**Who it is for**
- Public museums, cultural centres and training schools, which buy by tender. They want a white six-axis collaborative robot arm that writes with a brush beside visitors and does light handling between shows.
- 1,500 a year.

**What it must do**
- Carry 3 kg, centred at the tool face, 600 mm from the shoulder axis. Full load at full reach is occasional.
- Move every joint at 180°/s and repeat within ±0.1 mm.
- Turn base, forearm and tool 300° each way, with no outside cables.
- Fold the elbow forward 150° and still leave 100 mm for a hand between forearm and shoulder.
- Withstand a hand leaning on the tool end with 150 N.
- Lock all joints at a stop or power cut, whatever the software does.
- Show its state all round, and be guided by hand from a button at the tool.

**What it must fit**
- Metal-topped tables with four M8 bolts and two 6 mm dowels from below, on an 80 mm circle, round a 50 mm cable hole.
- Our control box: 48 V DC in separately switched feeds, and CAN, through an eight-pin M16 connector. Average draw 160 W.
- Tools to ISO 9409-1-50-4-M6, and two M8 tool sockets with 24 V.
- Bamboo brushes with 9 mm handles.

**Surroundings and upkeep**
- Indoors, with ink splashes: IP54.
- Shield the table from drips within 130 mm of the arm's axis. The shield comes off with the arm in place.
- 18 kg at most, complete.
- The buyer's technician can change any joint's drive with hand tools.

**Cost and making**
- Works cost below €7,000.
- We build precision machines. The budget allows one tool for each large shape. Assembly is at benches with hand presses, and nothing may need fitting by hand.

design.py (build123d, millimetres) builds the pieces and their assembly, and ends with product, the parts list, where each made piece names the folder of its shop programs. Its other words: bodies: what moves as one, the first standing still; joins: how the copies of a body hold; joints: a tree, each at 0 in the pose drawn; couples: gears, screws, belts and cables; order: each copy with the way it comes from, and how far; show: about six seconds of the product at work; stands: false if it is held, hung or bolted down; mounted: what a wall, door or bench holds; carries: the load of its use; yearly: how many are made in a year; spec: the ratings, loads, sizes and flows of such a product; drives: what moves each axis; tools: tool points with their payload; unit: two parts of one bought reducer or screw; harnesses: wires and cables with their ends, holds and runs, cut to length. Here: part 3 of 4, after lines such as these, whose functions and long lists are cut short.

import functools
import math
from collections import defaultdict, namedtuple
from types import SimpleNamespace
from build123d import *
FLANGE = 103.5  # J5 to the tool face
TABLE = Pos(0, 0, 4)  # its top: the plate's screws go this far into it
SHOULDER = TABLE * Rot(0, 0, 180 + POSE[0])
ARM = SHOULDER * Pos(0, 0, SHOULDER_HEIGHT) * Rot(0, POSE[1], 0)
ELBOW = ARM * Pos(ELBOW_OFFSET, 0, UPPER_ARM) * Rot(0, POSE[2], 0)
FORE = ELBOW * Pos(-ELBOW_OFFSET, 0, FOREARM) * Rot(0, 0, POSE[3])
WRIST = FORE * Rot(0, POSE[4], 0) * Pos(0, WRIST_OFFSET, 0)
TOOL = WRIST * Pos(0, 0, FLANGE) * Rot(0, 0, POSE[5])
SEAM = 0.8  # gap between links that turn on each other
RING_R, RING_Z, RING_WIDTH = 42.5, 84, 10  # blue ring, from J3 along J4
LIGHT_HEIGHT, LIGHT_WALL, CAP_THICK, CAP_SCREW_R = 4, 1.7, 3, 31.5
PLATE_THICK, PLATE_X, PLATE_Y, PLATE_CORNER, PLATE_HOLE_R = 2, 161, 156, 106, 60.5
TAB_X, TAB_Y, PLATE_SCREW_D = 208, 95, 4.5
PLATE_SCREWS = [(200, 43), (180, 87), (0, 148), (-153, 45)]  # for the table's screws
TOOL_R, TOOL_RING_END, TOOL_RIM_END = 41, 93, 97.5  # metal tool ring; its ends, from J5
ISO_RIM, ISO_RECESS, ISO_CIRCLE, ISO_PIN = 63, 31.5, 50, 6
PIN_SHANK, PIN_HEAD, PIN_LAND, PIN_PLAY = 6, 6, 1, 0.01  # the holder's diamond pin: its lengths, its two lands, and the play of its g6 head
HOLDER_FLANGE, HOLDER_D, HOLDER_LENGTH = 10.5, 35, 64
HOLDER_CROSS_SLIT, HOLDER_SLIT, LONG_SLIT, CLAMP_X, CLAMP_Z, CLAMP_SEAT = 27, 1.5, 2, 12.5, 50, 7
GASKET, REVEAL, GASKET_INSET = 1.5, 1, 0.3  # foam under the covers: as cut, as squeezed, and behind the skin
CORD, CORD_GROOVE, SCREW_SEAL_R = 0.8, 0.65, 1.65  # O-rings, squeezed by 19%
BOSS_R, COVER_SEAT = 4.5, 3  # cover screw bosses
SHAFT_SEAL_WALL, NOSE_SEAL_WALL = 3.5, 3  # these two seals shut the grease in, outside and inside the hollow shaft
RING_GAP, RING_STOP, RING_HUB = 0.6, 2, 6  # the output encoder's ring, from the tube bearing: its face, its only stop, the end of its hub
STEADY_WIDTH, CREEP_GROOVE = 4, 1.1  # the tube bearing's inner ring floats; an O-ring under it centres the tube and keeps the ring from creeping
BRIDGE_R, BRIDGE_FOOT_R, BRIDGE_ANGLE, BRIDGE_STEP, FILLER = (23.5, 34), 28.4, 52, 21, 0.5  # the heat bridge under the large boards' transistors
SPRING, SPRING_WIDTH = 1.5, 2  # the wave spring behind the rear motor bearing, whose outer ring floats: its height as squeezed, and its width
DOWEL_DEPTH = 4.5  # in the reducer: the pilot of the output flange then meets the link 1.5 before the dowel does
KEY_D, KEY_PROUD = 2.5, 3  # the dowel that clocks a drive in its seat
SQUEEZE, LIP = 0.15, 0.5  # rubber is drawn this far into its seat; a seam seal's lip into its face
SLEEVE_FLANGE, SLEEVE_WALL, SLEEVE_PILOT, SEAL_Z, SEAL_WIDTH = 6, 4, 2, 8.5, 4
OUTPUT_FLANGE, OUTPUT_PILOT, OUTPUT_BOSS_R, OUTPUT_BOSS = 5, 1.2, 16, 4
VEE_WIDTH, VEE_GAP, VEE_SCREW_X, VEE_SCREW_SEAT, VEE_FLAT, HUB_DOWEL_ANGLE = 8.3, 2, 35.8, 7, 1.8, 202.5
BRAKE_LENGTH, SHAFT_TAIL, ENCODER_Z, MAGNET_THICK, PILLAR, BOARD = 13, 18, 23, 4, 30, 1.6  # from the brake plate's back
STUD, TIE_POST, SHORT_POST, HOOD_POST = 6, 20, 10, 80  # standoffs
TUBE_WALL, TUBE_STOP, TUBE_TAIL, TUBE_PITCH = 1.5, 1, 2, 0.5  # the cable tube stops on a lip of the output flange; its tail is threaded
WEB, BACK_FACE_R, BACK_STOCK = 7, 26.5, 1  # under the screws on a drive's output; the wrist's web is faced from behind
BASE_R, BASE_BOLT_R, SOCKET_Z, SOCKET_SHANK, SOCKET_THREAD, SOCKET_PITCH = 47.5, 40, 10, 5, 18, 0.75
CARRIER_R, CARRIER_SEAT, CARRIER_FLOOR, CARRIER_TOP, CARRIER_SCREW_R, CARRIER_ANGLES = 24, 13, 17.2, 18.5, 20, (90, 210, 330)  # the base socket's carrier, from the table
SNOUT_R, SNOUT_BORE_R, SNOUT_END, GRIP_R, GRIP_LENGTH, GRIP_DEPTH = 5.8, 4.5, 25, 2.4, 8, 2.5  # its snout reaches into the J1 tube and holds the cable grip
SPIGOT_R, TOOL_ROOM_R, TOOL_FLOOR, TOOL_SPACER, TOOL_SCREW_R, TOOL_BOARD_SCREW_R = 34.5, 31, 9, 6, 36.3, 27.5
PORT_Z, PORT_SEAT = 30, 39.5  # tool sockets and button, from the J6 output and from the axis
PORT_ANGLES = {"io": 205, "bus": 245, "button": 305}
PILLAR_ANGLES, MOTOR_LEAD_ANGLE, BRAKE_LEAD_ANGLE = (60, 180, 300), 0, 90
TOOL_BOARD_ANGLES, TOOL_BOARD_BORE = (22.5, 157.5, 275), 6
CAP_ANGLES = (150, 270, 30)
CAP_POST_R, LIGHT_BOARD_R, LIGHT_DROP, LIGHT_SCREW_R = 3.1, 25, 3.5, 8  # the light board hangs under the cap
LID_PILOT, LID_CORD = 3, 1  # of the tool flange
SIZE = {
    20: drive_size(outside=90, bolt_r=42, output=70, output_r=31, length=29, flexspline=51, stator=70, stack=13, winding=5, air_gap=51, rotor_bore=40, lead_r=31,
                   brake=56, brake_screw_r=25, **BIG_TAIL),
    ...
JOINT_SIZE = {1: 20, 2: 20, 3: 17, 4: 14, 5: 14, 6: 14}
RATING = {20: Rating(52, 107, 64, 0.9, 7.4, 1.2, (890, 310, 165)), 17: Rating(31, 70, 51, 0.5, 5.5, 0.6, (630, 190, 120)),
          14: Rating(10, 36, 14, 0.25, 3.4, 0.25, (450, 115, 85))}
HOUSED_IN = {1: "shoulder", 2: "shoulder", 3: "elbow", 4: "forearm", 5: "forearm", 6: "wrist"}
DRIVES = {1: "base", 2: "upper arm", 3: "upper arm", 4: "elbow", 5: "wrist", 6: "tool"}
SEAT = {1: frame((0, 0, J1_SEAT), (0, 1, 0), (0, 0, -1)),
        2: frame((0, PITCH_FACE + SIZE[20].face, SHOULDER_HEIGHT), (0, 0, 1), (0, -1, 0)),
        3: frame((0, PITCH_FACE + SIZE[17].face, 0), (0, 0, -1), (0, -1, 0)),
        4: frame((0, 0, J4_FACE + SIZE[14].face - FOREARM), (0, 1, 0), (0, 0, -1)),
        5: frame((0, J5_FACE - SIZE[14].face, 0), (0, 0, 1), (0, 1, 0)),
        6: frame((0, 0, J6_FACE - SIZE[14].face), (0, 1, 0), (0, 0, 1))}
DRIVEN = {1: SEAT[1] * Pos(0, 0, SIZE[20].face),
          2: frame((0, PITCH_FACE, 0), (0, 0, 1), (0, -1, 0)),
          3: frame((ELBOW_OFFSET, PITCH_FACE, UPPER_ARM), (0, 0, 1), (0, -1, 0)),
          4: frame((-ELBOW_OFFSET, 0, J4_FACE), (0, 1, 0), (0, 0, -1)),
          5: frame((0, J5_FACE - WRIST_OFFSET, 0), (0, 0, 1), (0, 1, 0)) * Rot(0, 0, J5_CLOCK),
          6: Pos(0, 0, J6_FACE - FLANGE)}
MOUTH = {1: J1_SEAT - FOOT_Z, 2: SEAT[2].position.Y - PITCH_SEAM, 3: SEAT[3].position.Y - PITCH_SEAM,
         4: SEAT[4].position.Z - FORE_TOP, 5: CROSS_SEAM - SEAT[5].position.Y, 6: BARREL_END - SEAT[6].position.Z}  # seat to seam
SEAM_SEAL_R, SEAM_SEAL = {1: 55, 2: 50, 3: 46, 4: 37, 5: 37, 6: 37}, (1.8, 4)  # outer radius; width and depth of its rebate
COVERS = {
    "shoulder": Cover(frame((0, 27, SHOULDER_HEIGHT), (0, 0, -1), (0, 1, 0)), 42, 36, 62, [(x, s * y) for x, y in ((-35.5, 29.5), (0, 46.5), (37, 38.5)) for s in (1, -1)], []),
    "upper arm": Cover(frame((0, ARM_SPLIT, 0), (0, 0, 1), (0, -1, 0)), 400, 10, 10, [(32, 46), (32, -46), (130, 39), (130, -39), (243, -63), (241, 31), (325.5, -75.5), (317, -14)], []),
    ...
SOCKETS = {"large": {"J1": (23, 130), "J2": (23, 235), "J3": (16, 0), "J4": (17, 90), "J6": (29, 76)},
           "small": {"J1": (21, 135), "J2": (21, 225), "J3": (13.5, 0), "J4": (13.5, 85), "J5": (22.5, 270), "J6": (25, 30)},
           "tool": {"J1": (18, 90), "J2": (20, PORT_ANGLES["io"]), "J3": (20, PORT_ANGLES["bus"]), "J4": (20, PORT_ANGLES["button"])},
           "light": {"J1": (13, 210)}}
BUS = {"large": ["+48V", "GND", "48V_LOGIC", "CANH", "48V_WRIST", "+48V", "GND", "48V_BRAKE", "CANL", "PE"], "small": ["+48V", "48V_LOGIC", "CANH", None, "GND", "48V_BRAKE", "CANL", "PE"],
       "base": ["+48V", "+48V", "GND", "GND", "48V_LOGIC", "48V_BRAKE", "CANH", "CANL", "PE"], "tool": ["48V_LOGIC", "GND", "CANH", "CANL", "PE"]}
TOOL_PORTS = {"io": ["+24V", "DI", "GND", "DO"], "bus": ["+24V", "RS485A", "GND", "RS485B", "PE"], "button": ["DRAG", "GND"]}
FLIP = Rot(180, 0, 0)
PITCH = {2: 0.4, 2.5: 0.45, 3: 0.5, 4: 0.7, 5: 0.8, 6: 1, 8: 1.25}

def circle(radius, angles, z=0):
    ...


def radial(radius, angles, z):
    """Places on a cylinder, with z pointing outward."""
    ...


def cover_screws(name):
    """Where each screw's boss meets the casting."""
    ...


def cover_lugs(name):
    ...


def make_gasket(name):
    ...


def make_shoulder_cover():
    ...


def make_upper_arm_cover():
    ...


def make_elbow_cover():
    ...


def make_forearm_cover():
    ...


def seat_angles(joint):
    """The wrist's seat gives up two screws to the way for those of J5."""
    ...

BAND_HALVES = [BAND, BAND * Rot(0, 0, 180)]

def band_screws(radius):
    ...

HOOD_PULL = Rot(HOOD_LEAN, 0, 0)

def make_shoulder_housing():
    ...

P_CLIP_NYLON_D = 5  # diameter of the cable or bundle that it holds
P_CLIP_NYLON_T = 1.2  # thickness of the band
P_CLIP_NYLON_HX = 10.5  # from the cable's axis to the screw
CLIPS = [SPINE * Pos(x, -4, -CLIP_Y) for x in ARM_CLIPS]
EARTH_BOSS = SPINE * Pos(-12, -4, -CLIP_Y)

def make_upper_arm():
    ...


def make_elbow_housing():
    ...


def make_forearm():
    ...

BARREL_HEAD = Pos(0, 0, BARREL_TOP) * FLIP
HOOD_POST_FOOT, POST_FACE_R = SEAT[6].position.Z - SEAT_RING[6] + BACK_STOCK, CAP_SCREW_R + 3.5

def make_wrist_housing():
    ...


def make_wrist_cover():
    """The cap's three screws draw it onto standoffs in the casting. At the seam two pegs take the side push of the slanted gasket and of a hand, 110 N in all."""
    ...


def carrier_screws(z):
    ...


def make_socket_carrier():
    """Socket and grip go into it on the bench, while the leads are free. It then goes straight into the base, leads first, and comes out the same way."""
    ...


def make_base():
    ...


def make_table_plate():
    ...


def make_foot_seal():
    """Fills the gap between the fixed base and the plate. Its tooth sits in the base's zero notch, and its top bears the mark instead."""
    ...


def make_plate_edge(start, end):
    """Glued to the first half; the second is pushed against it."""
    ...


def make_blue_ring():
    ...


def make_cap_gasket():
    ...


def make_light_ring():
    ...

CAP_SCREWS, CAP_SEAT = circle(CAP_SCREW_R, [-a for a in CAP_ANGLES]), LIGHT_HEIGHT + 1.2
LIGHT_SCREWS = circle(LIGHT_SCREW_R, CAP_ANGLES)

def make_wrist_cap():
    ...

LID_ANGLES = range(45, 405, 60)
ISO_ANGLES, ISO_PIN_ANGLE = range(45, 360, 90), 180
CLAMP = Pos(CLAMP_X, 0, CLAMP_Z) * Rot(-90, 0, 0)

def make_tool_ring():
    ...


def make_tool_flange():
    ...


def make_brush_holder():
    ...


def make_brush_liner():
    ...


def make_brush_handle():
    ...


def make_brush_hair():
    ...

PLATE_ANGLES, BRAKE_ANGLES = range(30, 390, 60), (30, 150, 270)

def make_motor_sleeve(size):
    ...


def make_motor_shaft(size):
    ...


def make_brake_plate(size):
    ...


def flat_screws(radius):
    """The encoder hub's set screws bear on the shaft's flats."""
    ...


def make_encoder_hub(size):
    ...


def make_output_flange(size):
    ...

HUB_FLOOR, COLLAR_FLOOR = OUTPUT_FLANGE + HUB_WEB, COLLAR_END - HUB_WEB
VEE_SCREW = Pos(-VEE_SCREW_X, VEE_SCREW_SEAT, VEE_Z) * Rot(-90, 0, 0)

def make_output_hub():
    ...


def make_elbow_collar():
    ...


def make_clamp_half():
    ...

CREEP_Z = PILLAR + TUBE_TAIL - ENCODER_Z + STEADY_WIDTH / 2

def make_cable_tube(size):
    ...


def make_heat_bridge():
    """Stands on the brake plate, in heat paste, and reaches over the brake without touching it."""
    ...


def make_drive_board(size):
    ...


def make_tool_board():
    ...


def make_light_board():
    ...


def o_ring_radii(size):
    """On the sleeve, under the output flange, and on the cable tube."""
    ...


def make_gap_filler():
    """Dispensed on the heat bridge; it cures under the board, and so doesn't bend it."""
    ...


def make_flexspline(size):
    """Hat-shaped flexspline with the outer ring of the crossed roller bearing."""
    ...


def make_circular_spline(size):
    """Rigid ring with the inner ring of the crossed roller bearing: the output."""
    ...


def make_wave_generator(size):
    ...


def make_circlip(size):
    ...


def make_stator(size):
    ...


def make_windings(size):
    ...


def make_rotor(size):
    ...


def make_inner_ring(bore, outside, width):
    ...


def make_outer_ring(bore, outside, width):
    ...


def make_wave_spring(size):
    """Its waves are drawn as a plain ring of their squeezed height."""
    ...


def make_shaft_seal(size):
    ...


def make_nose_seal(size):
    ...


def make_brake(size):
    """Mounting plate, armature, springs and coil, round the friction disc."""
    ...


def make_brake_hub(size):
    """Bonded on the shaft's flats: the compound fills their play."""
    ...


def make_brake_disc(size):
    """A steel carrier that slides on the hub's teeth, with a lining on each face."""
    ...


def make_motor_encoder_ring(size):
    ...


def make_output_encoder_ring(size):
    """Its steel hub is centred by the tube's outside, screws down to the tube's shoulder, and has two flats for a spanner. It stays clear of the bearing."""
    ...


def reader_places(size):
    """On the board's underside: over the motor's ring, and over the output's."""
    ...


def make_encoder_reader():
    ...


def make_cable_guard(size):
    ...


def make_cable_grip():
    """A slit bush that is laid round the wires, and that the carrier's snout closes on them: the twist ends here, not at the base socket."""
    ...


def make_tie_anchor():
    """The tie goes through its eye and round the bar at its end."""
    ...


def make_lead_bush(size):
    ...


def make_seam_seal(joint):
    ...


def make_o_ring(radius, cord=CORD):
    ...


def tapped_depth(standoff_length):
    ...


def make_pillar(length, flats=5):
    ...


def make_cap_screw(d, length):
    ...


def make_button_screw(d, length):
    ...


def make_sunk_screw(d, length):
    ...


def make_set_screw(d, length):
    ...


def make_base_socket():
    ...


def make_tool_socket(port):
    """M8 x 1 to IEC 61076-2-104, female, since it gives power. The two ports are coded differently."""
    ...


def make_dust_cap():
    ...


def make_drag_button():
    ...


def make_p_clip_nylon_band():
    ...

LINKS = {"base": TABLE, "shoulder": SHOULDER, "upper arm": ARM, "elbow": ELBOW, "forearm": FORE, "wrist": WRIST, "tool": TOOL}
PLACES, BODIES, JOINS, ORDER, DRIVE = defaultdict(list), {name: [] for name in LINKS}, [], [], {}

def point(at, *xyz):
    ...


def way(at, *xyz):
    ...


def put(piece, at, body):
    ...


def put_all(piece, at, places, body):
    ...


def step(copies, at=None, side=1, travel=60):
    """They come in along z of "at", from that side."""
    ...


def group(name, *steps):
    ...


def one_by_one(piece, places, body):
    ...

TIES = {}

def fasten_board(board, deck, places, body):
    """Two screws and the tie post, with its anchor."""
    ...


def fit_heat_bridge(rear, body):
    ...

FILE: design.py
def fit_drive(joint):
    """Builds one joint's drive as a cartridge."""
    size = JOINT_SIZE[joint]
    d, fixed, out, rotor = SIZE[size], HOUSED_IN[joint], DRIVES[joint], f"J{joint} rotor"
    at, face, tail = LINKS[fixed] * SEAT[joint], LINKS[out] * DRIVEN[joint], d.tail
    rear = at * Pos(0, 0, d.back) * FLIP
    c = DRIVE[joint] = SimpleNamespace(at=at, face=face, rear=rear, deck=rear * Pos(0, 0, PILLAR + BOARD), size=d)
    sleeve, shaft, plate = put(f"Motor sleeve {size}", at, fixed), put(f"Motor shaft {size}", at, rotor), put(f"Brake plate {size}", rear, fixed)
    seal, nose_seal = put(f"Shaft seal {tail}", at * Pos(0, 0, SEAL_Z), fixed), put(f"Nose seal {tail}", face * Pos(0, 0, SEAL_WIDTH - OUTPUT_PILOT) * FLIP, out)
    c.stator, c.windings, c.rotor = (put(f"{n} {size}", at * Pos(0, 0, d.stack_z), b) for n, b in (("Stator", fixed), ("Windings", fixed), ("Rotor", rotor)))
    front, back = ([put(f"Motor bearing {n} {tail}", at * Pos(0, 0, z), b) for n, b in (("outer", fixed), ("inner", rotor))] for z in (0, d.back + 1 + SPRING))
    spring = put(f"Wave spring {tail}", at * Pos(0, 0, d.back + 1), fixed)
    c.brake, disc, brake_hub = put(f"Brake {size}", rear, fixed), put(f"Brake disc {size}", rear, rotor), put(f"Brake hub {tail}", rear, rotor)
    hub, magnet = put(f"Encoder hub {tail}", rear, rotor), put(f"Motor encoder ring {tail}", rear * Pos(0, 0, ENCODER_Z), rotor)
    steady = [put(f"Tube bearing {n} {tail}", rear * Pos(0, 0, SHAFT_TAIL + 1), b) for n, b in (("outer", rotor), ("inner", out))]
    absolute = put(f"Output encoder ring {tail}", rear * Pos(0, 0, ENCODER_Z), out)
    flexspline, c.cam, c.output = put(f"Flexspline {size}", at, fixed), put(f"Wave generator {size}", at, rotor), put(f"Circular spline {size}", face * Pos(0, 0, -d.face), out)
    c.flange = put(f"Output flange {size}", face, out)
    tube_end, c.mouth = rear * Pos(0, 0, PILLAR + TUBE_TAIL), at * Pos(0, 0, d.face + OUTPUT_FLANGE + OUTPUT_BOSS)
    tube, key = put(f"Cable tube {size}", tube_end * FLIP, out), put("Dowel 2.5x8", at * circle(d.bolt_r, [d.key_angle], -KEY_PROUD)[0], fixed)
    guards = [step(put(f"Cable guard {tail}", end, out), end) for end in ([tube_end] if joint == 1 else [tube_end, c.mouth])]  # the socket's carrier lines the mouth of J1
    bush = put(f"Lead bush {tail}", rear * Pos(d.lead_r, 0), fixed)
    c.last = guards[-1]["put"][0]
    dowel = put(f"Dowel {d.dowel}x12", face * circle(d.output_r, [d.dowel_angle], -DOWEL_DEPTH)[0], out)
    c.board = put(f"Drive board {tail}", rear * Pos(0, 0, PILLAR), fixed)
    readers = [put(n, rear * Pos(0, 0, PILLAR) * p, fixed) for n, p in zip(("Motor encoder reader", "Output encoder reader"), reader_places(size))]
    c.pillars = put_all("Pillar", rear, circle(d.pillar_r, PILLAR_ANGLES), fixed)
    JOINS.extend([a, b, "press"] for a, b in ((seal, sleeve), (nose_seal, c.flange), (front[1], shaft), (back[1], shaft), (c.cam, shaft), (dowel, c.flange), (key, sleeve), (bush, plate)))
    JOINS.extend([*guard["put"], tube, "press"] for guard in guards)
    # The cam is pressed on while the shaft's bare tail stands on the anvil, so that no bearing takes the force.
    # For service the output encoder's ring unscrews, the tube slides out of its sealed bearing, and the encoder hub comes off the shaft; a puller draws the cam and the brake's hub.
    JOINS.extend([a, b, "glue"] for a, b in ((c.stator, sleeve), (c.rotor, shaft), (brake_hub, shaft), (magnet, hub), (tube, c.flange), (front[0], sleeve), (steady[0], hub)))
    JOINS.extend([r, c.board, "solder"] for r in readers)
    return group(
        f"J{joint} drive", step(sleeve), step(key, at), step([c.stator, c.windings], rear),
        step(group(f"J{joint} shaft", step(shaft), step(c.rotor, rear), step(front, at), step(back, rear)), rear, travel=100),
        step(group(f"J{joint} brake plate", step(plate), step(spring, at), step(bush, at)), rear),
        step(put_all(f"Screw M2x{12 if size == 14 else 14}", rear, circle(d.plate_screw_r, PLATE_ANGLES), fixed), rear),
        step(seal, at), step(brake_hub, rear), step([c.brake, disc], rear), step(put_all("Screw M2.5x16", rear, circle(d.brake_screw_r, BRAKE_ANGLES, BRAKE_LENGTH - 2.5), fixed), rear),
        step(put(f"Housing O-ring {size}", at * Pos(0, 0, SLEEVE_FLANGE + CORD_GROOVE / 2), fixed), at), step([flexspline, c.output, c.cam], at),
        step(put_all(f"Screw M3x{20 if size == 14 else 25}", at, circle(d.bolt_r, d.tack_angles, d.top), fixed), at),
        step(put(f"Circlip {tail}", at * Pos(0, 0, d.cam[1]) * Rot(0, 0, 90), rotor), at), step(put(f"Output O-ring {size}", face * Pos(0, 0, -CORD_GROOVE / 2), out), at),
        step(group(f"J{joint} encoder hub", step(hub), step(steady, rear), step(magnet, rear)), rear), *one_by_one("Set screw", [rear * p for p in flat_screws(d.flats / 2 + 4)], rotor),
        step(group(f"J{joint} output", step(c.flange), step(dowel, rear), step(nose_seal, rear), step(tube, rear), step(put(f"Tube O-ring {tail}", tube_end * Pos(0, 0, -CREEP_Z), out), rear)), at, travel=130),
        step(absolute, rear), step(c.pillars, rear), *(fit_heat_bridge(rear, fixed) if tail == "large" else []), step(group(f"J{joint} board", step(c.board), step(readers, at)), rear),
        *fasten_board(joint, c.deck, circle(d.pillar_r, PILLAR_ANGLES), fixed), *guards)


def mounting_screws(joint):
    c, body = DRIVE[joint], HOUSED_IN[joint]
    d = c.size
    return step(put_all(f"Screw M3x{30 if d is SIZE[14] else 35}", c.at, circle(d.bolt_r, seat_angles(joint), d.top), body), c.at, travel=80)


def seam_seal(joint, housing):
    at = DRIVE[joint].at * Pos(0, 0, MOUTH[joint])
    JOINS.append([seal := put(f"Seam seal {2 * SEAM_SEAL_R[joint]}", at, HOUSED_IN[joint]), housing, "press"])
    return step(seal, at)


def output_screws(joint, length=20, grip=OUTPUT_FLANGE + WEB):
    c = DRIVE[joint]
    return step(put_all(f"Screw M3x{length}", c.face, circle(c.size.output_r, c.size.output_angles, grip), DRIVES[joint]), c.at)


def screw_seals(at, places, body):
    return put_all("Screw O-ring", at, [p * Pos(0, 0, CORD_GROOVE / 2) for p in places], body)


def fit_collar():
    face, d = DRIVE[4].face, SIZE[14]
    collar, pin = put("Elbow collar", face, "elbow"), put("Dowel 3x16", face * circle(d.output_r, [HUB_DOWEL_ANGLE], HUB_FLOOR - 2)[0], "elbow")
    JOINS.append([pin, collar, "press"])
    return [step(group("collar", step(collar), step(pin, face)), face, -1), step(put_all("Screw M3x12", face, [p * FLIP for p in circle(d.output_r, d.output_angles, COLLAR_FLOOR)], "elbow"), face, -1)]


def close_vee_clamp():
    places = [DRIVE[4].face * Rot(0, 0, turn) for turn in (90, 270)]
    halves = [put("Clamp half", at, "elbow") for at in places]
    JOINS.extend([half, held, "clamp"] for half in halves for held in ("Output hub-1", "Elbow collar-1"))
    return [*(step(half, at * Rot(-90, 0, 0)) for half, at in zip(halves, places)), *one_by_one("Screw M3x16", [at * VEE_SCREW for at in places], "elbow")]


def close_cover(name):
    link, at = LINKS[name], LINKS[name] * COVERS[name].at
    return [step([put(f"{name.capitalize()} gasket", link, name), *screw_seals(link, cover_lugs(name), name)], at, travel=80), step(put(f"{name.capitalize()} cover", link, name), at, travel=80),
            step(put_all("Cover screw", link, [p * Pos(0, 0, COVER_SEAT) for p in cover_screws(name)], name), at)]


BASE_SOCKET, LIGHT = TABLE * Pos(0, 0, SOCKET_Z) * FLIP, WRIST * BARREL_HEAD
TOOL_DECK = TOOL * DRIVEN[6] * Pos(0, 0, TOOL_FLOOR + TOOL_SPACER + BOARD)
PORTS = {name: TOOL * DRIVEN[6] * radial(PORT_SEAT, [angle], PORT_Z)[0] for name, angle in PORT_ANGLES.items()}

def fit_arm():
    cartridge = {joint: fit_drive(joint) for joint in JOINT_SIZE}
    at = {joint: c.at for joint, c in DRIVE.items()}
    housed = lambda joint, housing: [step(cartridge[joint], at[joint], travel=150), mounting_screws(joint), seam_seal(joint, housing)]
    base, carrier, grip = put("Base", TABLE, "base"), put("Socket carrier", TABLE, "base"), put("Cable grip", TABLE * Pos(0, 0, SNOUT_END), "base")
    inlet = group("inlet", step(carrier), step(put("Base socket", BASE_SOCKET, "base"), BASE_SOCKET), step(grip, TABLE),
                  step(put("Carrier O-ring", TABLE * Pos(0, 0, CARRIER_SEAT + 0.38 * LID_CORD), "base"), TABLE))
    shoulder, arm, elbow = put("Shoulder housing", SHOULDER, "shoulder"), put("Upper arm", ARM, "upper arm"), put("Elbow housing", ELBOW, "elbow")
    forearm, wrist = put("Forearm", FORE, "forearm"), put("Wrist housing", WRIST, "wrist")
    column = group("shoulder", step(shoulder), *housed(1, shoulder), step(base, at[1]), output_screws(1),
                   step(inlet, at[1]), step(put_all("Screw M3x8", TABLE, carrier_screws(SOCKET_Z), "base"), at[1]), *housed(2, shoulder))
    bend = group("elbow", step(elbow), *fit_collar(), *housed(3, elbow))
    reach = group("forearm", step(forearm), *housed(4, forearm), step(put("Output hub", DRIVE[4].face, "elbow"), at[4]), output_screws(4, 16, HUB_FLOOR), *housed(5, forearm))
    pin = put("Diamond pin", TOOL * circle(ISO_CIRCLE / 2, [ISO_PIN_ANGLE])[0], "tool")
    holder, brush = put("Brush holder", TOOL, "tool"), [put("Brush handle", TOOL, "tool"), put("Brush hair", TOOL, "tool")]
    liner, cap, glow = put("Brush liner", TOOL, "tool"), put("Wrist cap", LIGHT, "wrist"), put("Light ring", LIGHT, "wrist")
    JOINS.extend([[grip, carrier, "press"], [pin, holder, "press"], [brush[0], liner, "press"], [liner, holder, "clamp"], [glow, cap, "glue"]])
    lined, lamp = group("brush", step(brush), step(liner, TOOL, -1)), LIGHT * Pos(0, 0, -LIGHT_DROP - BOARD)
    lit = group("cap", step(cap), step(glow, LIGHT, -1), step(put("Light board", lamp, "wrist"), LIGHT, -1), step(put_all("Light screw", lamp, [p * FLIP for p in LIGHT_SCREWS], "wrist"), LIGHT, -1))
    pinned = group("holder", step(holder), step(pin, TOOL, -1))
    edged = group("edged plate", step(put("Table plate", TABLE, "base")), step([put("Long plate edge", TABLE, "base"), put("Short plate edge", TABLE, "base")], Rot(90, 0, 0)))
    ORDER.extend([
        step(column), step(arm, at[2]), output_screws(2), step(bend, at[3], -1), output_screws(3),
        step(put_all("Cable clip", ARM, [p * Pos(0, P_CLIP_NYLON_HX) * Rot(0, 0, -90) for p in CLIPS], "upper arm"), at[2]),
        step(put_all("Clip screw", ARM, [p * Pos(0, 0, 2 * P_CLIP_NYLON_T + 0.2) for p in CLIPS], "upper arm"), at[2]),
        step(put("Earth screw", ARM * EARTH_BOSS * Pos(0, 0, 0.8), "upper arm"), at[2]),  # over its ring terminal
        step(reach, at[4], -1, 30), *close_vee_clamp(),
        *(step(put("Blue ring", ELBOW * half, "elbow"), ELBOW * half * Rot(-90, 0, 0)) for half in BAND_HALVES),
        *one_by_one("Ring screw", [ELBOW * half * p for half in BAND_HALVES for p in band_screws(RING_R - 0.2)], "elbow"),
        step(wrist, at[5]), output_screws(5) | {"travel": 130}, step(put_all("Cover post", WRIST, [p * FLIP for p in circle(CAP_SCREW_R, CAP_ANGLES, HOOD_POST_FOOT)], "wrist"), LIGHT),
        *housed(6, wrist), step(put("Tool ring", DRIVE[6].face, "tool"), TOOL), output_screws(6, 16, TOOL_FLOOR),
        step(put_all("Tool board spacer", DRIVE[6].face, circle(TOOL_BOARD_SCREW_R, TOOL_BOARD_ANGLES, TOOL_FLOOR), "tool"), TOOL),
        step(put("Tool board", TOOL_DECK * Pos(0, 0, -BOARD), "tool"), TOOL), *fasten_board("tool", TOOL_DECK, circle(TOOL_BOARD_SCREW_R, TOOL_BOARD_ANGLES), "tool"),
        *(s for piece, port in (("Tool socket", "io"), ("Bus socket", "bus"), ("Dust cap", "io"), ("Drag button", "button")) for s in one_by_one(piece, [PORTS[port]], "tool")),
        step(put("Flange O-ring", TOOL * Pos(0, 0, TOOL_RING_END - FLANGE - 0.38 * LID_CORD), "tool"), TOOL),
        step(put("Tool flange", TOOL, "tool"), TOOL), step(put_all("Flange screw", TOOL, circle(TOOL_SCREW_R, LID_ANGLES, TOOL_RIM_END - FLANGE - 0.04), "tool"), TOOL),
        step(put("Wrist gasket", WRIST, "wrist"), LIGHT, travel=110), step(put("Wrist cover", WRIST, "wrist"), WRIST * HOOD_PULL, -1, 110),
        step([put("Cap gasket", LIGHT * Pos(0, 0, REVEAL - GASKET), "wrist"), *screw_seals(LIGHT, CAP_SCREWS, "wrist")], LIGHT), step(lit, LIGHT),
        step(put_all("Cap screw", LIGHT * Pos(0, 0, CAP_SEAT), CAP_SCREWS, "wrist"), LIGHT),
        *(s for name, c in COVERS.items() if c.screws for s in close_cover(name)),
        step(put("Foot seal", TABLE, "base"), TABLE, -1),  # before the arm is bolted to its table
        step(edged, Rot(-90, 0, 0), travel=80), step(put("Table plate", TABLE * Pos(0, 0, PLATE_THICK) * FLIP, "base"), Rot(90, 0, 0), travel=80),
        *one_by_one("Plate screw", [TABLE * Pos(x, s * y, PLATE_THICK) for x, y in PLATE_SCREWS for s in (1, -1)], "base"),
        step(pinned, TOOL, travel=20), step(put_all("Screw M6x12", TOOL, circle(ISO_CIRCLE / 2, ISO_ANGLES, HOLDER_FLANGE - 6.5), "tool"), TOOL),
        step(lined, TOOL, travel=46), *one_by_one("Clamp screw", [TOOL * CLAMP * Pos(0, 0, CLAMP_SEAT)], "tool")])
    JOINS.extend([["Foot seal-1", base, "press"], ["Long plate edge-1", "Table plate-1", "glue"], ["Short plate edge-1", "Table plate-1", "glue"]])
    JOINS.extend([["Dust cap-1", "Tool socket-1", "press"], ["Wrist gasket-1", wrist, "glue"]])  # this gasket has no screws to locate it, and is self-adhesive


fit_arm()

# ---------------------------------------------------------------- wiring
# Three rails come through the base socket from the control box, which is not part of this design. They are chained with CAN from board to board through the hollow joints.
#   +48V feeds only the bridges: 3.3 A on average, 15 A for under a second; the box's breaker opens above a lasting 7 A. Up to J3 it runs on two 6 A contacts and two wires.
#     On the J3 board a 4 A slow fuse, F1, guards the single contact and wire that go on to J4, J5 and J6 (48V_WRIST).
#   48V_BRAKE, fused at 1 A, feeds only the six coils (0.76 A to lift, then chopped to half the voltage) and the enable pins of the gate drivers.
#   48V_LOGIC, fused at 1 A, takes 0.5 A and stays on. Each drive board makes 12 V (gates, status light) and 3.3 V from it; so does the tool board.
#     A converter of its own there makes 24 V, 0.6 A for the two tool sockets, behind an electronic fuse that is off until the controller asks for it.
# Stop button: its two contactors open +48V and 48V_BRAKE on separate poles, with the braking resistor on the arm's side of the first.
#   Before that one closes, the box charges the 1.2 mF of the boards' capacitors through a resistor.
#   No turning motor can feed 48V_BRAKE, so all bridges shut down and all brakes close, whatever the processors do.
# Rescue: a hold-to-run key in the box feeds 48V_BRAKE alone. The chosen joint lifts its brake and shorts its motor, and is moved by hand without drive power.
# Earth: its own wire runs with the chain. Each board passes it to its link through the pillar under its tie post; the upper arm has a ring terminal.
# Motors: each hangs on the bridge of its own drive board, by its motor lead to socket J3. Sizes 20, 17 and 14 take 7.4, 5.5 and 3.4 A at their lasting torque,
#   and 12.5, 11 and 7 A at peak torque, for under a second. A thermistor in the windings comes with the motor lead to socket J6, and another lies at the bridge:
#   the drive cuts its current back from 110 and 95 C, and 10 K higher it stops and closes the brake.
# Brakes: Q7 of the same board, by the brake lead to socket J4. Encoders: both readers are absolute, and soldered under that board, so the rotor's angle is known before the brake lifts.
#   Each board keeps its joint's count of turns in an EEPROM. If the angle has changed while it was off, the controller asks for the zero marks to be lined up.
#   By eye that is good to 0.3 degrees, which finds the motor's turn (3.6 degrees); the rotor's angle, kept from calibration, gives the rest. A new drive or motor ring is calibrated anew.
# Drag button: input of the tool board, by its lead to socket J4. Status light: Q8 of the J6 board, by the light lead from socket J5.
COLOUR = {"+48V": "red", "GND": "black", "48V_LOGIC": "orange", "48V_BRAKE": "violet", "CANH": "yellow", "CANL": "green", "PE": "green-yellow"}
# Free lengths between plugs, ties and clips.
LENGTH = {"to fork large": 55, "to fork small": 50, "motor large": 33, "motor small": 31, "sensor large": 48, "sensor small": 22, "brake large": 55, "brake small": 50,
          "tool port": 22, "light": 100, "earth": 48, "spine": 134,
          "to grip": 7.5, "tie large": 25, "tie small": 18, "tie J1": 30, "tie J4": 28, "tie elbow": 28, "tie wrist": 35, "tie tool": 28, "Shoulder link": 90, "Forearm link": 100,
          "through J1": 155, "through J2": 265, "through J3": 265, "through J4": 237, "through J5": 205, "through J6": 185}


def plug(board, ref, threaded=False):
    """threaded: its wires pass a tube or a bush before the housing goes on."""
    return {"board": board, "ref": ref, "keyed": "by the lead's length and a label", **({"fitted_in_place": True} if threaded else {})}


def lead(copy, at, count, spread):
    """Wires that leave a bought unit along z of "at"."""
    pins = {str(k + 1): point(at * p) for k, p in enumerate(circle(spread, [360 * k / count for k in range(count)]))}
    return {"on": copy, "by": "lead", "at": point(at), "out": way(at, 0, 0, 1), "pins": pins}


def tied(board, ref):
    return {f"tie {board} {ref}": TIES[board, ref]}


def through(joint, ref):
    """From a drive board's socket by its tie and along the joint's axis, to the mouth of its tube."""
    c = DRIVE[joint]
    return [LENGTH.get(f"tie J{joint}", LENGTH[f"tie {c.size.tail}"]), *tied(joint, ref), LENGTH[f"through J{joint}"], point(c.deck, -3, 0, 19), point(c.deck, 0, 0, 8), point(c.deck, 0, 0, -6),
            point(c.rear), point(c.at), point(c.mouth, 0, 0, -15)]


def bus(name, after, a, b, run, amps, kinds=("small", "small"), **more):
    """One stretch of the chain: fine-stranded wires without a jacket, which take the joints' twist. amps: what the bridges beyond it take without end."""
    feed = "48V_WRIST" if kinds == ("large", "small") else "+48V"
    pins = lambda kind, net: [k + 1 for k, n in enumerate(BUS[kind]) if n == net]
    wires = []
    for net, colour in COLOUR.items():
        first = feed if net == "+48V" else net
        pairs = list(zip(pins(kinds[0], first), pins(kinds[1], net)))
        load = {"+48V": amps, "GND": amps + 0.8, "48V_LOGIC": 0.5, "48V_BRAKE": 0.8}.get(net, 0.05)
        gauge = 22 if net == "PE" else 26 if net not in ("+48V", "GND") else 20 if kinds[1] == "small" else 22
        wires += [[net if first == net else f"{first}>{net}", f"a.{i}", f"b.{j}", f"AWG{gauge} flex {colour}", load / len(pairs)] for i, j in pairs]
    return {"name": name, "after": after, "ends": {"a": a, "b": b}, "runs": [{"via": ["a", *run, "b"], "cover": "twisted"}], "wires": wires, **more}


def pigtail(name, after, a, b, length, run, wires, size, amps):
    return {"name": name, "after": after, "ends": {"a": a, "b": b}, "runs": [["a", length, *run, "b"]],
            "wires": [[net, f"a.{k + 1}", f"b.{k + 1}", f"{size} {colour}", amps] for k, (net, colour) in enumerate(wires)]}


def drive_leads(joint):
    c, size = DRIVE[joint], JOINT_SIZE[joint]
    d, large = c.size, c.size.tail == "large"
    coils = c.at * Pos(d.lead_r, 0, d.stack_z - d.stack - d.winding) * FLIP
    lug = c.rear * circle(d.brake / 2 + 2.8, [BRAKE_LEAD_ANGLE], 10)[0]
    up_and_over = lambda angle, ref, height: [point(c.deck * Rot(0, 0, angle), r, 0, z) for r, z in ((d.notch_r, -6), (d.notch_r, height - 7), ((d.notch_r + SOCKETS[d.tail][ref][0]) / 2, height))]
    below, _, over = up_and_over(MOTOR_LEAD_ANGLE, "J3", 22)
    motor = pigtail(f"J{joint} motor lead", c.last, lead(c.windings, coils, 5, 1 if large else 0.7), plug(c.board, "J3", True), LENGTH[f"to fork {d.tail}"],
                    [point(c.rear, d.lead_r, 0, 3), point(c.rear, d.notch_r, 0, BRIDGE_STEP - 2), below, "fork", LENGTH[f"motor {d.tail}"], over],
                    zip(("PHASE_U", "PHASE_V", "PHASE_W"), ("brown", "white", "blue")), "AWG18 PTFE" if large else "AWG22 PTFE", RATING[size].amps)
    motor["holds"] = {"fork": {"at": point(c.deck, d.notch_r, 0, 6), "along": way(c.deck, 0, 0, 1), "body": HOUSED_IN[joint]}}  # here the thermistor's pair branches off
    motor["ends"]["sensor"] = plug(c.board, "J6", True)
    motor["runs"].append(["fork", LENGTH[f"sensor {d.tail}"], "sensor"])
    motor["wires"] += [[net, f"a.{k + 4}", f"sensor.{k + 1}", f"AWG30 PTFE {colour}", 0.01] for k, (net, colour) in enumerate((("MOTOR_TEMP", "yellow"), ("GND", "black")))]
    return [motor,
            pigtail(f"J{joint} brake lead", c.last, lead(c.brake, lug * Rot(0, 0, 90), 2, 0.6), plug(c.board, "J4"), LENGTH[f"brake {d.tail}"],
                    up_and_over(BRAKE_LEAD_ANGLE, "J4", 13), (("48V_BRAKE", "red"), ("BRAKE", "grey")), "AWG24 PTFE", 0.15)]


def within(link, *points):
    return [point(link, *p) for p in points]


def out_of(joint, ref):
    return through(joint, ref) + [point(DRIVE[joint].mouth, 0, 0, 6)]


def upper_arm_harness():
    """Through J2, along the upper arm's spine in a sleeve under two clips, and through J3. Its earth wire calls at the earth screw."""
    beside = lambda at: {"at": point(ARM * at, 0, P_CLIP_NYLON_HX, P_CLIP_NYLON_D / 2 + P_CLIP_NYLON_T), "along": way(ARM * at, 1, 0, 0)}
    holds = {f"clip{k + 1}": {"by": f"Cable clip-{k + 1}", **beside(at)} for k, at in enumerate(CLIPS)} | tied(2, "J2") | tied(3, "J2")
    harness = bus("Upper arm harness", "Earth screw-1", plug(DRIVE[2].board, "J2", True), plug(DRIVE[3].board, "J2", True), [], 6, ("large", "large"), holds=holds)
    harness["ends"]["earth"] = {"on": "Earth screw-1", "by": "ring M4", "at": point(ARM * EARTH_BOSS), "out": way(ARM * EARTH_BOSS, -1, 0, 0), "row": way(ARM * EARTH_BOSS, 0, 0, 1)}
    net, start, end, *wire = harness["wires"].pop()
    harness["wires"] += [[net, start, "earth.1", *wire], [net, "earth.1", end, *wire]]  # both in one ring for 0.5 to 1.5 mm2
    harness["runs"] = [{"via": ["a", *out_of(2, "J2"), *within(ARM, (-2, -117, 10), (-6, -128, 40)), "clip1"], "cover": "twisted"},
                       {"via": ["clip1", LENGTH["spine"], "clip2"], "cover": "braid"}, ["clip1", LENGTH["earth"], "earth"],
                       {"via": ["clip2", *within(ARM, (18, -128, 254), (41, -117, 281)), *out_of(3, "J2")[::-1], "b"], "cover": "twisted"}]
    return harness


def wire_arm():
    on = lambda joint, ref, threaded=True: plug(DRIVE[joint].board, ref, threaded)
    early = {"after": DRIVE[4].last}  # the J4 board lies deep in the forearm, and is plugged on the bench
    TIES[6, "J1"] = {"tie": "Cover post-2", "at": point(WRIST, 4.4, -CAP_SCREW_R - 1.5, -42), "along": way(WRIST, 0, 0, 1)}
    grip = {"grip": {"by": "Cable grip-1", "at": point(TABLE, 0, 0, SNOUT_END - GRIP_DEPTH), "along": [0, 0, 1], "after": "Cable grip-1"}}
    return [
        *(harness for joint in DRIVE for harness in drive_leads(joint)),
        bus("Base lead", "@inlet", lead("Base socket-1", TABLE * Pos(0, 0, SOCKET_Z + SOCKET_SHANK), len(BUS["base"]), 2), on(1, "J1"), [LENGTH["to grip"], "grip", *through(1, "J1")[::-1]], 7, ("base", "large"),
            holds=grip | tied(1, "J1")),
        bus("Shoulder link", "@J2 drive", on(1, "J2", False), on(2, "J1", False),
            [LENGTH["Shoulder link"], *within(SHOULDER, (20, -4, 153), (21, 15, 151), (20, 36, 158), (18, 45, 168))], 7, ("large", "large")),
        upper_arm_harness(),
        bus("Elbow harness", "@forearm", on(3, "J1"), on(4, "J1", False) | early,
            [LENGTH["tie elbow"], *tied(3, "J1"), *within(ELBOW, (-38, 26, 50), (-50, 4, 66)), *out_of(4, "J1")[::-1]], 4, ("large", "small"),
            holds=tied(3, "J1") | {name: tie | early for name, tie in tied(4, "J1").items()}),
        bus("Forearm link", "@J5 drive", on(4, "J2", False) | early, on(5, "J2", False),
            [LENGTH["Forearm link"], *within(FORE, (14, -15, -78), (13, -22, -55), (12, -40, -32), (14, -54, -21))], 3),
        bus("Wrist harness", "@J6 drive", on(5, "J1"), on(6, "J1", False),
            [*out_of(5, "J1"), *within(WRIST, (3, -44, -12)), *tied(6, "J1"), LENGTH["tie wrist"]], 1.5, holds=tied(5, "J1") | tied(6, "J1")),
        bus("Tool harness", TIES["tool", "J1"]["tie"], on(6, "J2", False), plug("Tool board-1", "J1", True),
            [*through(6, "J2"), point(TOOL_DECK, 0, 0, 3), point(TOOL_DECK, -10, -3, 14), *tied("tool", "J1"), LENGTH["tie tool"]], 0, ("small", "tool"), holds=tied(6, "J2") | tied("tool", "J1")),
        *(pigtail(f"Tool {name} lead", copy, lead(copy, PORTS[name] * Pos(0, 0, -8) * FLIP, len(nets), 0.8), plug("Tool board-1", f"J{k + 2}"), LENGTH["tool port"], [],
                  zip(nets, ("brown", "white", "blue", "black", "grey")), "AWG28 flex", 0.6)
          for k, ((name, nets), copy) in enumerate(zip(TOOL_PORTS.items(), ("Tool socket-1", "Bus socket-1", "Drag button-1")))),
        pigtail("Light lead", "@J6 drive", on(6, "J5", False), plug("Light board-1", "J1"), LENGTH["light"], within(WRIST, (-27, 5, -50), (-23, 22, -52), (-10, 29, -54), (-6, 18, -55), (-10, 10, -54)),
                (("+12V", "red"), ("LIGHT", "blue")), "AWG28 flex", 0.05)]


HARNESSES = wire_arm()

# ---------------------------------------------------------------- bill of pieces
def made(name, material, finish, **more):
    return {name: {"folder": name.lower().replace(" ", "_"), "material": material, "finish": finish, **more}}


def bought(name, what, material, finish, grams, **more):
    return {name: {"bought": what, "material": material, "finish": finish, "grams": grams, **more}}


def thread(at, d, depth, male=False, pitch=None):
    return {"male": male, "d": d, "pitch": pitch or PITCH[d], "from": point(at), "to": point(at, 0, 0, -depth)}


def standoff(name, length, material, grams):
    return bought(name, f"male-female hexagon standoff M2.5 x {length} + {STUD}", material, material, grams, threads=[thread(Pos(), 2.5, STUD, True), thread(Pos(0, 0, length), 2.5, tapped_depth(length))])


ALLOY, CASTING = "aluminium 6061-T6", "aluminium A356"


def drive_pieces(size):
    d, r = SIZE[size], RATING[size]
    (gear_grams, motor_grams, brake_grams), large = r.grams, d.tail == "large"
    gear = f"strain wave reducer, high-torque hat unit {size} with sealed crossed roller bearing, 100 to 1, {r.rated} N m at 2000 rpm, largest mean {r.mean} N m, peak {r.peak} N m"
    motor = f"frameless torque motor {d.stator} x {d.stack}, bore {d.rotor_bore}, {r.motor} N m, 48 V, with a 10k thermistor"
    brake = f"spring-applied hollow-shaft brake {r.brake} N m, 48 V, {d.brake} x {BRAKE_LENGTH}"
    steady = f"thin ball bearing {6702 if large else 6701}-2RS, {d.tube} x {d.tube + 6} x {STEADY_WIDTH}"
    return (made(f"Motor sleeve {size}", ALLOY, "aluminium") | made(f"Motor shaft {size}", "alloy steel 42CrMo4", "steel") | made(f"Brake plate {size}", ALLOY, "aluminium")
            | made(f"Output flange {size}", ALLOY, "aluminium") | made(f"Cable tube {size}", ALLOY, "aluminium") | made(f"Encoder hub {d.tail}", ALLOY, "aluminium") | made(f"Drive board {d.tail}", "FR4", "green")
            | bought(f"Flexspline {size}", gear, "alloy steel", "grey steel", round(gear_grams * 0.52))
            | bought(f"Circular spline {size}", gear, "bearing steel", "bright steel", round(gear_grams * 0.4), threads=[thread(p, 3, 9.5) for p in circle(d.output_r, d.output_angles, d.face)])
            | bought(f"Wave generator {size}", gear, "bearing steel", "bright steel", round(gear_grams * 0.08))
            | bought(f"Stator {size}", motor, "laminated silicon steel", "steel", round(motor_grams * 0.34))
            | bought(f"Windings {size}", motor, "copper, potted", "copper", round(motor_grams * 0.38))
            | bought(f"Rotor {size}", motor, "steel ring with neodymium magnets", "nickel", round(motor_grams * 0.28))
            | {f"Motor bearing {n} {d.tail}": {"bought": f"BEARING {6805 if large else 6803}"} for n in ("outer", "inner")}
            | bought(f"Tube bearing outer {d.tail}", steady, "bearing steel", "steel", 2) | bought(f"Tube bearing inner {d.tail}", steady, "bearing steel", "steel", 1.3)
            | bought(f"Shaft seal {d.tail}", f"rotary shaft seal {d.bearing[0]} x {d.bearing[0] + 2 * SHAFT_SEAL_WALL:g} x {SEAL_WIDTH}", "rubber NBR", "black rubber", 1.5)
            | bought(f"Brake {size}", brake, "steel", "blackened steel", brake_grams) | bought(f"Brake disc {size}", brake, "steel, with friction linings", "brown plastic", round(brake_grams * 0.05))
            | bought(f"Brake hub {d.tail}", f"splined rotor hub for a holding brake, {d.hub_teeth} teeth, bore {2 * d.tail_r:g} with two flats", "hardened steel", "blackened steel", 5 if large else 3.3)
            | bought(f"Nose seal {d.tail}", f"rotary shaft seal {d.nose} x {d.nose + 2 * NOSE_SEAL_WALL} x {SEAL_WIDTH}", "rubber NBR", "black rubber", 1.2)
            | bought(f"Wave spring {d.tail}", f"wave spring for a {d.bearing[1]} mm bearing seat, {130 if large else 70} N at a height of {SPRING}", "spring steel", "steel", 1 if large else 0.6)
            | bought(f"Motor encoder ring {d.tail}", f"absolute magnetic encoder ring {2 * d.magnet_r[1]:g}, axial, two-track nonius", "bonded ferrite on steel", "dark grey plastic", 12)
            | bought(f"Output encoder ring {d.tail}", f"absolute magnetic encoder ring {2 * d.magnet_r[0]:g}, axial, on a threaded hub", "bonded ferrite on steel", "dark grey plastic", 9,
                     threads=[thread(Pos(0, 0, RING_HUB), d.tube - 1, RING_HUB - RING_STOP - 1.2, pitch=TUBE_PITCH)])
            | bought(f"Circlip {d.tail}", f"external circlip DIN 471 {2 * d.tail_r:g} x {d.circlip[1]}", "spring steel", "blackened steel", 1.8 if large else 0.8, flexible=True)
            | bought(f"Lead bush {d.tail}", f"rubber grommet sleeve for a {d.lead_hole} mm hole", "silicone", "black rubber", 0.1)
            | bought(f"Cable guard {d.tail}", f"rubber grommet bush for a {d.tube - 2 * TUBE_WALL:g} mm bore", "rubber NBR", "black rubber", 0.4)
            | {name: {"bought": f"ORING {2 * r - CORD:g}x{CORD}"} for name, r in zip((f"Housing O-ring {size}", f"Output O-ring {size}", f"Tube O-ring {d.tail}"), o_ring_radii(size))})


# Screws in drives and links are class 12.9 and take thread locker: M2 0.4, M2.5 0.8, M3 1.8 N m. So do the set screws and the output encoders' rings.
# Those that bear on plastic have a dry locking patch instead, and take 0.1 N m.
STANDARD = {"Screw M2x12": "ISO4762 M2x12", "Screw M2x14": "ISO4762 M2x14", "Screw M2.5x16": "ISO4762 M2.5x16", "Screw M2.5x30": "ISO4762 M2.5x30", "Screw M6x12": "ISO4762 M6x12",
          **{f"Screw M3x{n}": f"ISO4762 M3x{n}" for n in (8, 12, 16, 20, 25, 30, 35)}, "Clamp screw": "ISO4762 M4x16", "Board screw": "ISO7380 M2.5x5",
          "Anchor screw": "ISO7380 M2.5x6", "Set screw": "ISO4026 M2x4",
          "Cap screw": "ISO7380 M2.5x16", "Flange screw": "ISO10642 M3x10", "Clip screw": "ISO7380 M4x10", "Earth screw": "ISO7380 M4x8", "Light screw": "TAPPING 2.2x8",
          "Screw O-ring": f"ORING 2.5x{CORD}", "Flange O-ring": f"ORING {2 * TOOL_ROOM_R}x{LID_CORD}", "Carrier O-ring": f"ORING {2 * OUTPUT_BOSS_R}x{LID_CORD}",
          **{f"Dowel {n}": f"ISO2338 {n}" for n in ("2.5x8", "2.5x12", "3x12", "3x16")}}
BRUSH = "calligraphy brush, 9 mm handle"
PIECES = (
    {k: v for n in ("Shoulder housing", "Upper arm", "Elbow housing", "Forearm", "Wrist housing") for k, v in made(n, CASTING, "white paint").items()}
    | {k: v for n in ("Shoulder cover", "Upper arm cover", "Elbow cover", "Forearm cover", "Wrist cover", "Wrist cap") for k, v in made(n, "PC-ABS", "white plastic").items()}
    | made("Base", ALLOY, "black anodised aluminium") | made("Table plate", "steel DC01", "#a0a9b6 paint")
    | {k: v for n in ("Foot seal", "Long plate edge", "Short plate edge") for k, v in made(n, "rubber NBR", "black rubber").items()} | made("Blue ring", "PC-ABS", "#7fbfee plastic") | made("Light ring", "PC", "#bfe3ee plastic")
    | made("Tool ring", ALLOY, "aluminium") | made("Tool flange", ALLOY, "aluminium") | made("Brush holder", ALLOY, "#1b1c1e paint")
    | {k: v for n in (*COVERS, "cap") for k, v in made(f"{n.capitalize()} gasket", "foam", "#dfe2e5 rubber").items()}  # closed-cell EPDM
    | made("Brush liner", "silicone", "white rubber") | made("Tool board", "FR4", "green") | made("Light board", "FR4", "white")
    | {k: v for n in ("Output hub", "Elbow collar", "Clamp half") for k, v in made(n, "aluminium 7075-T6", "aluminium").items()}
    | made("Socket carrier", ALLOY, "aluminium") | made("Heat bridge", "aluminium 6063-T6", "aluminium")
    | bought("Gap filler", "two-part thermal gap filler, 3.5 W/m K, insulating, dispensed", "silicone", "#7fa8d8 rubber", 0.7)
    | drive_pieces(20) | drive_pieces(17) | drive_pieces(14)
    | {name: {"bought": what} for name, what in STANDARD.items()}
    | {"Cover screw": {"bought": "ISO4762 M2.5x8", "finish": "blackened steel"}, "Plate screw": {"bought": "ISO7380 M4x6", "finish": "zinc steel"}}
    | bought("Ring screw", "countersunk socket screw M2x6", "steel", "blackened steel", 0.2, threads=[thread(Pos(0, 0, -0.9), 2, 5.1, True)])
    | bought("Diamond pin", f"diamond locating pin, head {ISO_PIN} g6 x {PIN_HEAD}, press-fit shank {ISO_PIN} x {PIN_SHANK}", "hardened steel", "steel", 2.3)
    | bought("Tie anchor", "screw-on cable tie anchor, flat, for M2.5", "PA6", "white plastic", 0.1) | bought("Cable grip", "slit strain relief bush for a 9 mm bore and 5 mm of wires", "rubber NBR", "black rubber", 0.8)
    | bought("Motor encoder reader", "absolute magnetic read head, 17 bit, surface mount, 3.3 V", "epoxy", "black plastic", 0.3)
    | bought("Output encoder reader", "absolute magnetic read head, 18 bit, surface mount, 3.3 V", "epoxy", "black plastic", 0.3)
    | standoff("Pillar", PILLAR, "aluminium", 1.8) | standoff("Tie post", TIE_POST, "brass", 3.5) | standoff("Short tie post", SHORT_POST, "brass", 1.7)
    | standoff("Tool board spacer", TOOL_SPACER, "brass", 1) | standoff("Cover post", HOOD_POST, "steel", 8.7)
    | {k: v for r in set(SEAM_SEAL_R.values()) for k, v in bought(  # the case is made 0.2 to 0.35 over its bore, as to ISO 6194
        f"Seam seal {2 * r}", f"axial lip seal {2 * r} x {SEAM_SEAL[1] + SEAM + LIP:g}, on a rubber-covered steel case", "rubber NBR", "black rubber", round(r / 9, 1)).items()}
    | bought("Base socket", "M16 panel plug IEC 61076-2-106, 8 pins and an earthed shell, 60 V, 5 A a pin, sealed, with potted leads", "brass, nickel plated", "nickel", 16,
             threads=[thread(Pos(), SOCKET_THREAD, SOCKET_SHANK, True, SOCKET_PITCH)])
    | {k: v for n, kind in (("Tool socket", "4 contacts, A-coded"), ("Bus socket", "5 contacts, B-coded")) for k, v in bought(
        n, f"M8 female panel connector, {kind}, 30 V, 3 A, M8 x 0.5 shank, sealed when open, with leads", "brass, nickel plated", "nickel", 5, threads=[thread(Pos(), 8, 8, True, 0.5)]).items()}
    | bought("Drag button", "sealed push button switch M8, momentary, 24 V, with leads", "stainless steel", "steel", 4, threads=[thread(Pos(), 8, 8, True, 0.5)])
    | bought("Dust cap", "dust cap for an M8 connector", "rubber NBR", "black rubber", 0.6) | bought("Cable clip", "nylon P-clip 5 mm, 10 wide, M4, black", "PA6", "black plastic", 0.6, flexible=True)
    | bought("Brush handle", BRUSH, "bamboo", "#7a3a1c paint", 4) | bought("Brush hair", BRUSH, "horn and goat hair", "black plastic", 3))


def copies(name, shape):
    return [at * shape for at in PLACES[name]]


if __name__ == "__main__":
    assembly = Compound(children=[
        *copies("Base", make_base()),  # Base
        *copies("Base socket", make_base_socket()),  # Base socket
        *copies("Socket carrier", make_socket_carrier()),  # Socket carrier
        *copies("Carrier O-ring", make_o_ring(OUTPUT_BOSS_R + LID_CORD / 2, LID_CORD)),  # Carrier O-ring
        *copies("Table plate", make_table_plate()),  # Table plate
        *copies("Foot seal", make_foot_seal()),  # Foot seal
        *copies("Long plate edge", make_plate_edge(PLATE_HOLE_R + SQUEEZE, TAB_X)),  # Long plate edge
        *copies("Short plate edge", make_plate_edge(-PLATE_X, -PLATE_HOLE_R - SQUEEZE)),  # Short plate edge
        *copies("Shoulder housing", make_shoulder_housing()),  # Shoulder housing
        *copies("Shoulder cover", make_shoulder_cover()),  # Shoulder cover
        *copies("Upper arm", make_upper_arm()),  # Upper arm
        *copies("Upper arm cover", make_upper_arm_cover()),  # Upper arm cover
        *copies("Elbow housing", make_elbow_housing()),  # Elbow housing
        *copies("Elbow cover", make_elbow_cover()),  # Elbow cover
        *copies("Blue ring", make_blue_ring()),  # Blue ring
        *copies("Forearm", make_forearm()),  # Forearm
        *copies("Forearm cover", make_forearm_cover()),  # Forearm cover
        *copies("Wrist housing", make_wrist_housing()),  # Wrist housing
        *copies("Wrist cover", make_wrist_cover()),  # Wrist cover
        *copies("Wrist gasket", make_gasket("wrist")),  # Wrist gasket
        *copies("Light board", make_light_board()),  # Light board
        *copies("Light ring", make_light_ring()),  # Light ring
        *copies("Wrist cap", make_wrist_cap()),  # Wrist cap
        *copies("Tool ring", make_tool_ring()),  # Tool ring
        *copies("Tool board", make_tool_board()),  # Tool board
        *copies("Tool socket", make_tool_socket("io")),  # Tool socket
        *copies("Bus socket", make_tool_socket("bus")),  # Bus socket
        *copies("Dust cap", make_dust_cap()),  # Dust cap
        *copies("Drag button", make_drag_button()),  # Drag button
        *copies("Tool flange", make_tool_flange()),  # Tool flange
        *copies("Brush holder", make_brush_holder()),  # Brush holder
        *copies("Brush liner", make_brush_liner()),  # Brush liner
        *copies("Cap gasket", make_cap_gasket()),  # Cap gasket
        *copies("Brush handle", make_brush_handle()),  # Brush handle
        *copies("Brush hair", make_brush_hair()),  # Brush hair
        *copies("Output hub", make_output_hub()),  # Output hub
        *copies("Elbow collar", make_elbow_collar()),  # Elbow collar
        *copies("Clamp half", make_clamp_half()),  # Clamp half
        *copies("Tie anchor", make_tie_anchor()),  # Tie anchor
        *copies("Cable grip", make_cable_grip()),  # Cable grip
        *copies("Cable clip", make_p_clip_nylon_band()),  # Cable clip
        *copies("Shoulder gasket", make_gasket("shoulder")),  # Shoulder gasket
        *copies("Upper arm gasket", make_gasket("upper arm")),  # Upper arm gasket
        *copies("Elbow gasket", make_gasket("elbow")),  # Elbow gasket
        *copies("Forearm gasket", make_gasket("forearm")),  # Forearm gasket
        *copies("Motor sleeve 20", make_motor_sleeve(20)),  # Motor sleeve 20
        *copies("Motor shaft 20", make_motor_shaft(20)),  # Motor shaft 20
        *copies("Brake plate 20", make_brake_plate(20)),  # Brake plate 20
        *copies("Output flange 20", make_output_flange(20)),  # Output flange 20
        *copies("Cable tube 20", make_cable_tube(20)),  # Cable tube 20
        *copies("Flexspline 20", make_flexspline(20)),  # Flexspline 20
        *copies("Circular spline 20", make_circular_spline(20)),  # Circular spline 20
        *copies("Wave generator 20", make_wave_generator(20)),  # Wave generator 20
        *copies("Stator 20", make_stator(20)),  # Stator 20
        *copies("Windings 20", make_windings(20)),  # Windings 20
        *copies("Rotor 20", make_rotor(20)),  # Rotor 20
        *copies("Brake 20", make_brake(20)),  # Brake 20
        *copies("Brake disc 20", make_brake_disc(20)),  # Brake disc 20
        *copies("Housing O-ring 20", make_o_ring(o_ring_radii(20)[0])),  # Housing O-ring 20
        *copies("Output O-ring 20", make_o_ring(o_ring_radii(20)[1])),  # Output O-ring 20
        *copies("Motor sleeve 17", make_motor_sleeve(17)),  # Motor sleeve 17
        *copies("Motor shaft 17", make_motor_shaft(17)),  # Motor shaft 17
        *copies("Brake plate 17", make_brake_plate(17)),  # Brake plate 17
        *copies("Output flange 17", make_output_flange(17)),  # Output flange 17
        *copies("Cable tube 17", make_cable_tube(17)),  # Cable tube 17
        *copies("Flexspline 17", make_flexspline(17)),  # Flexspline 17
        *copies("Circular spline 17", make_circular_spline(17)),  # Circular spline 17
        *copies("Wave generator 17", make_wave_generator(17)),  # Wave generator 17
        *copies("Stator 17", make_stator(17)),  # Stator 17
        *copies("Windings 17", make_windings(17)),  # Windings 17
        *copies("Rotor 17", make_rotor(17)),  # Rotor 17
        *copies("Brake 17", make_brake(17)),  # Brake 17
        *copies("Brake disc 17", make_brake_disc(17)),  # Brake disc 17
        *copies("Housing O-ring 17", make_o_ring(o_ring_radii(17)[0])),  # Housing O-ring 17
        *copies("Output O-ring 17", make_o_ring(o_ring_radii(17)[1])),  # Output O-ring 17
        *copies("Motor sleeve 14", make_motor_sleeve(14)),  # Motor sleeve 14
        *copies("Motor shaft 14", make_motor_shaft(14)),  # Motor shaft 14
        *copies("Brake plate 14", make_brake_plate(14)),  # Brake plate 14
        *copies("Output flange 14", make_output_flange(14)),  # Output flange 14
        *copies("Cable tube 14", make_cable_tube(14)),  # Cable tube 14
        *copies("Flexspline 14", make_flexspline(14)),  # Flexspline 14
        *copies("Circular spline 14", make_circular_spline(14)),  # Circular spline 14
        *copies("Wave generator 14", make_wave_generator(14)),  # Wave generator 14
        *copies("Stator 14", make_stator(14)),  # Stator 14
        *copies("Windings 14", make_windings(14)),  # Windings 14
        *copies("Rotor 14", make_rotor(14)),  # Rotor 14
        *copies("Brake 14", make_brake(14)),  # Brake 14
        *copies("Brake disc 14", make_brake_disc(14)),  # Brake disc 14
        *copies("Housing O-ring 14", make_o_ring(o_ring_radii(14)[0])),  # Housing O-ring 14
        *copies("Output O-ring 14", make_o_ring(o_ring_radii(14)[1])),  # Output O-ring 14
        *copies("Encoder hub large", make_encoder_hub(20)),  # Encoder hub large
        *copies("Drive board large", make_drive_board(20)),  # Drive board large

        *copies("Heat bridge", make_heat_bridge()),  # Heat bridge
        *copies("Gap filler", make_gap_filler()),  # Gap filler
        *copies("Shaft seal large", make_shaft_seal(20)),  # Shaft seal large
        *copies("Nose seal large", make_nose_seal(20)),  # Nose seal large
        *copies("Brake hub large", make_brake_hub(20)),  # Brake hub large
        *copies("Tube O-ring large", make_o_ring(o_ring_radii(20)[2])),  # Tube O-ring large
        *copies("Wave spring large", make_wave_spring(20)),  # Wave spring large
        *copies("Motor encoder ring large", make_motor_encoder_ring(20)),  # Motor encoder ring large
        *copies("Output encoder ring large", make_output_encoder_ring(20)),  # Output encoder ring large
        *copies("Circlip large", make_circlip(20)),  # Circlip large
        *copies("Cable guard large", make_cable_guard(20)),  # Cable guard large
        *copies("Lead bush large", make_lead_bush(20)),  # Lead bush large
        *copies("Motor bearing outer large", make_outer_ring(*SIZE[20].bearing)),  # Motor bearing outer large
        *copies("Tube bearing outer large", make_outer_ring(15, 21, STEADY_WIDTH)),  # Tube bearing outer large
        *copies("Motor bearing inner large", make_inner_ring(*SIZE[20].bearing)),  # Motor bearing inner large
        *copies("Tube bearing inner large", make_inner_ring(15, 21, STEADY_WIDTH)),  # Tube bearing inner large
        *copies("Encoder hub small", make_encoder_hub(14)),  # Encoder hub small
        *copies("Drive board small", make_drive_board(14)),  # Drive board small
        *copies("Shaft seal small", make_shaft_seal(14)),  # Shaft seal small
        *copies("Nose seal small", make_nose_seal(14)),  # Nose seal small
        *copies("Brake hub small", make_brake_hub(14)),  # Brake hub small
        *copies("Tube O-ring small", make_o_ring(o_ring_radii(14)[2])),  # Tube O-ring small
        *copies("Wave spring small", make_wave_spring(14)),  # Wave spring small
        *copies("Motor encoder ring small", make_motor_encoder_ring(14)),  # Motor encoder ring small
        *copies("Output encoder ring small", make_output_encoder_ring(14)),  # Output encoder ring small
        *copies("Circlip small", make_circlip(14)),  # Circlip small
        *copies("Cable guard small", make_cable_guard(14)),  # Cable guard small
        *copies("Lead bush small", make_lead_bush(14)),  # Lead bush small
        *copies("Motor bearing outer small", make_outer_ring(*SIZE[14].bearing)),  # Motor bearing outer small
        *copies("Tube bearing outer small", make_outer_ring(12, 18, STEADY_WIDTH)),  # Tube bearing outer small
        *copies("Motor bearing inner small", make_inner_ring(*SIZE[14].bearing)),  # Motor bearing inner small
        *copies("Tube bearing inner small", make_inner_ring(12, 18, STEADY_WIDTH)),  # Tube bearing inner small
        *copies("Motor encoder reader", make_encoder_reader()),  # Motor encoder reader
        *copies("Output encoder reader", make_encoder_reader()),  # Output encoder reader
        *copies("Pillar", make_pillar(PILLAR)),  # Pillar
        *copies("Tie post", make_pillar(TIE_POST)),  # Tie post
        *copies("Short tie post", make_pillar(SHORT_POST)),  # Short tie post
        *copies("Cover post", make_pillar(HOOD_POST, 4)),  # Cover post
        *copies("Tool board spacer", make_pillar(TOOL_SPACER)),  # Tool board spacer
        *copies("Seam seal 110", make_seam_seal(1)),  # Seam seal 110
        *copies("Seam seal 100", make_seam_seal(2)),  # Seam seal 100
        *copies("Seam seal 92", make_seam_seal(3)),  # Seam seal 92
        *copies("Seam seal 74", make_seam_seal(4)),  # Seam seal 74
        *copies("Screw M2x12", make_cap_screw(2, 12)),  # Screw M2x12
        *copies("Screw M2x14", make_cap_screw(2, 14)),  # Screw M2x14
        *copies("Screw M2.5x16", make_cap_screw(2.5, 16)),  # Screw M2.5x16
        *copies("Screw M2.5x30", make_cap_screw(2.5, 30)),  # Screw M2.5x30
        *copies("Screw M3x8", make_cap_screw(3, 8)),  # Screw M3x8
        *copies("Screw M3x12", make_cap_screw(3, 12)),  # Screw M3x12
        *copies("Screw M3x16", make_cap_screw(3, 16)),  # Screw M3x16
        *copies("Screw M3x20", make_cap_screw(3, 20)),  # Screw M3x20
        *copies("Screw M3x25", make_cap_screw(3, 25)),  # Screw M3x25
        *copies("Screw M3x30", make_cap_screw(3, 30)),  # Screw M3x30
        *copies("Screw M3x35", make_cap_screw(3, 35)),  # Screw M3x35
        *copies("Screw M6x12", make_cap_screw(6, 12)),  # Screw M6x12
        *copies("Cover screw", make_cap_screw(2.5, 8)),  # Cover screw
        *copies("Clamp screw", make_cap_screw(4, 16)),  # Clamp screw
        *copies("Board screw", make_button_screw(2.5, 5)),  # Board screw
        *copies("Cap screw", make_button_screw(2.5, 16)),  # Cap screw
        *copies("Flange screw", make_sunk_screw(3, 10)),  # Flange screw
        *copies("Set screw", make_set_screw(2, 4)),  # Set screw
        *copies("Anchor screw", make_button_screw(2.5, 6)),  # Anchor screw
        *copies("Plate screw", make_button_screw(4, 6)),  # Plate screw
        *copies("Clip screw", make_button_screw(4, 10)),  # Clip screw
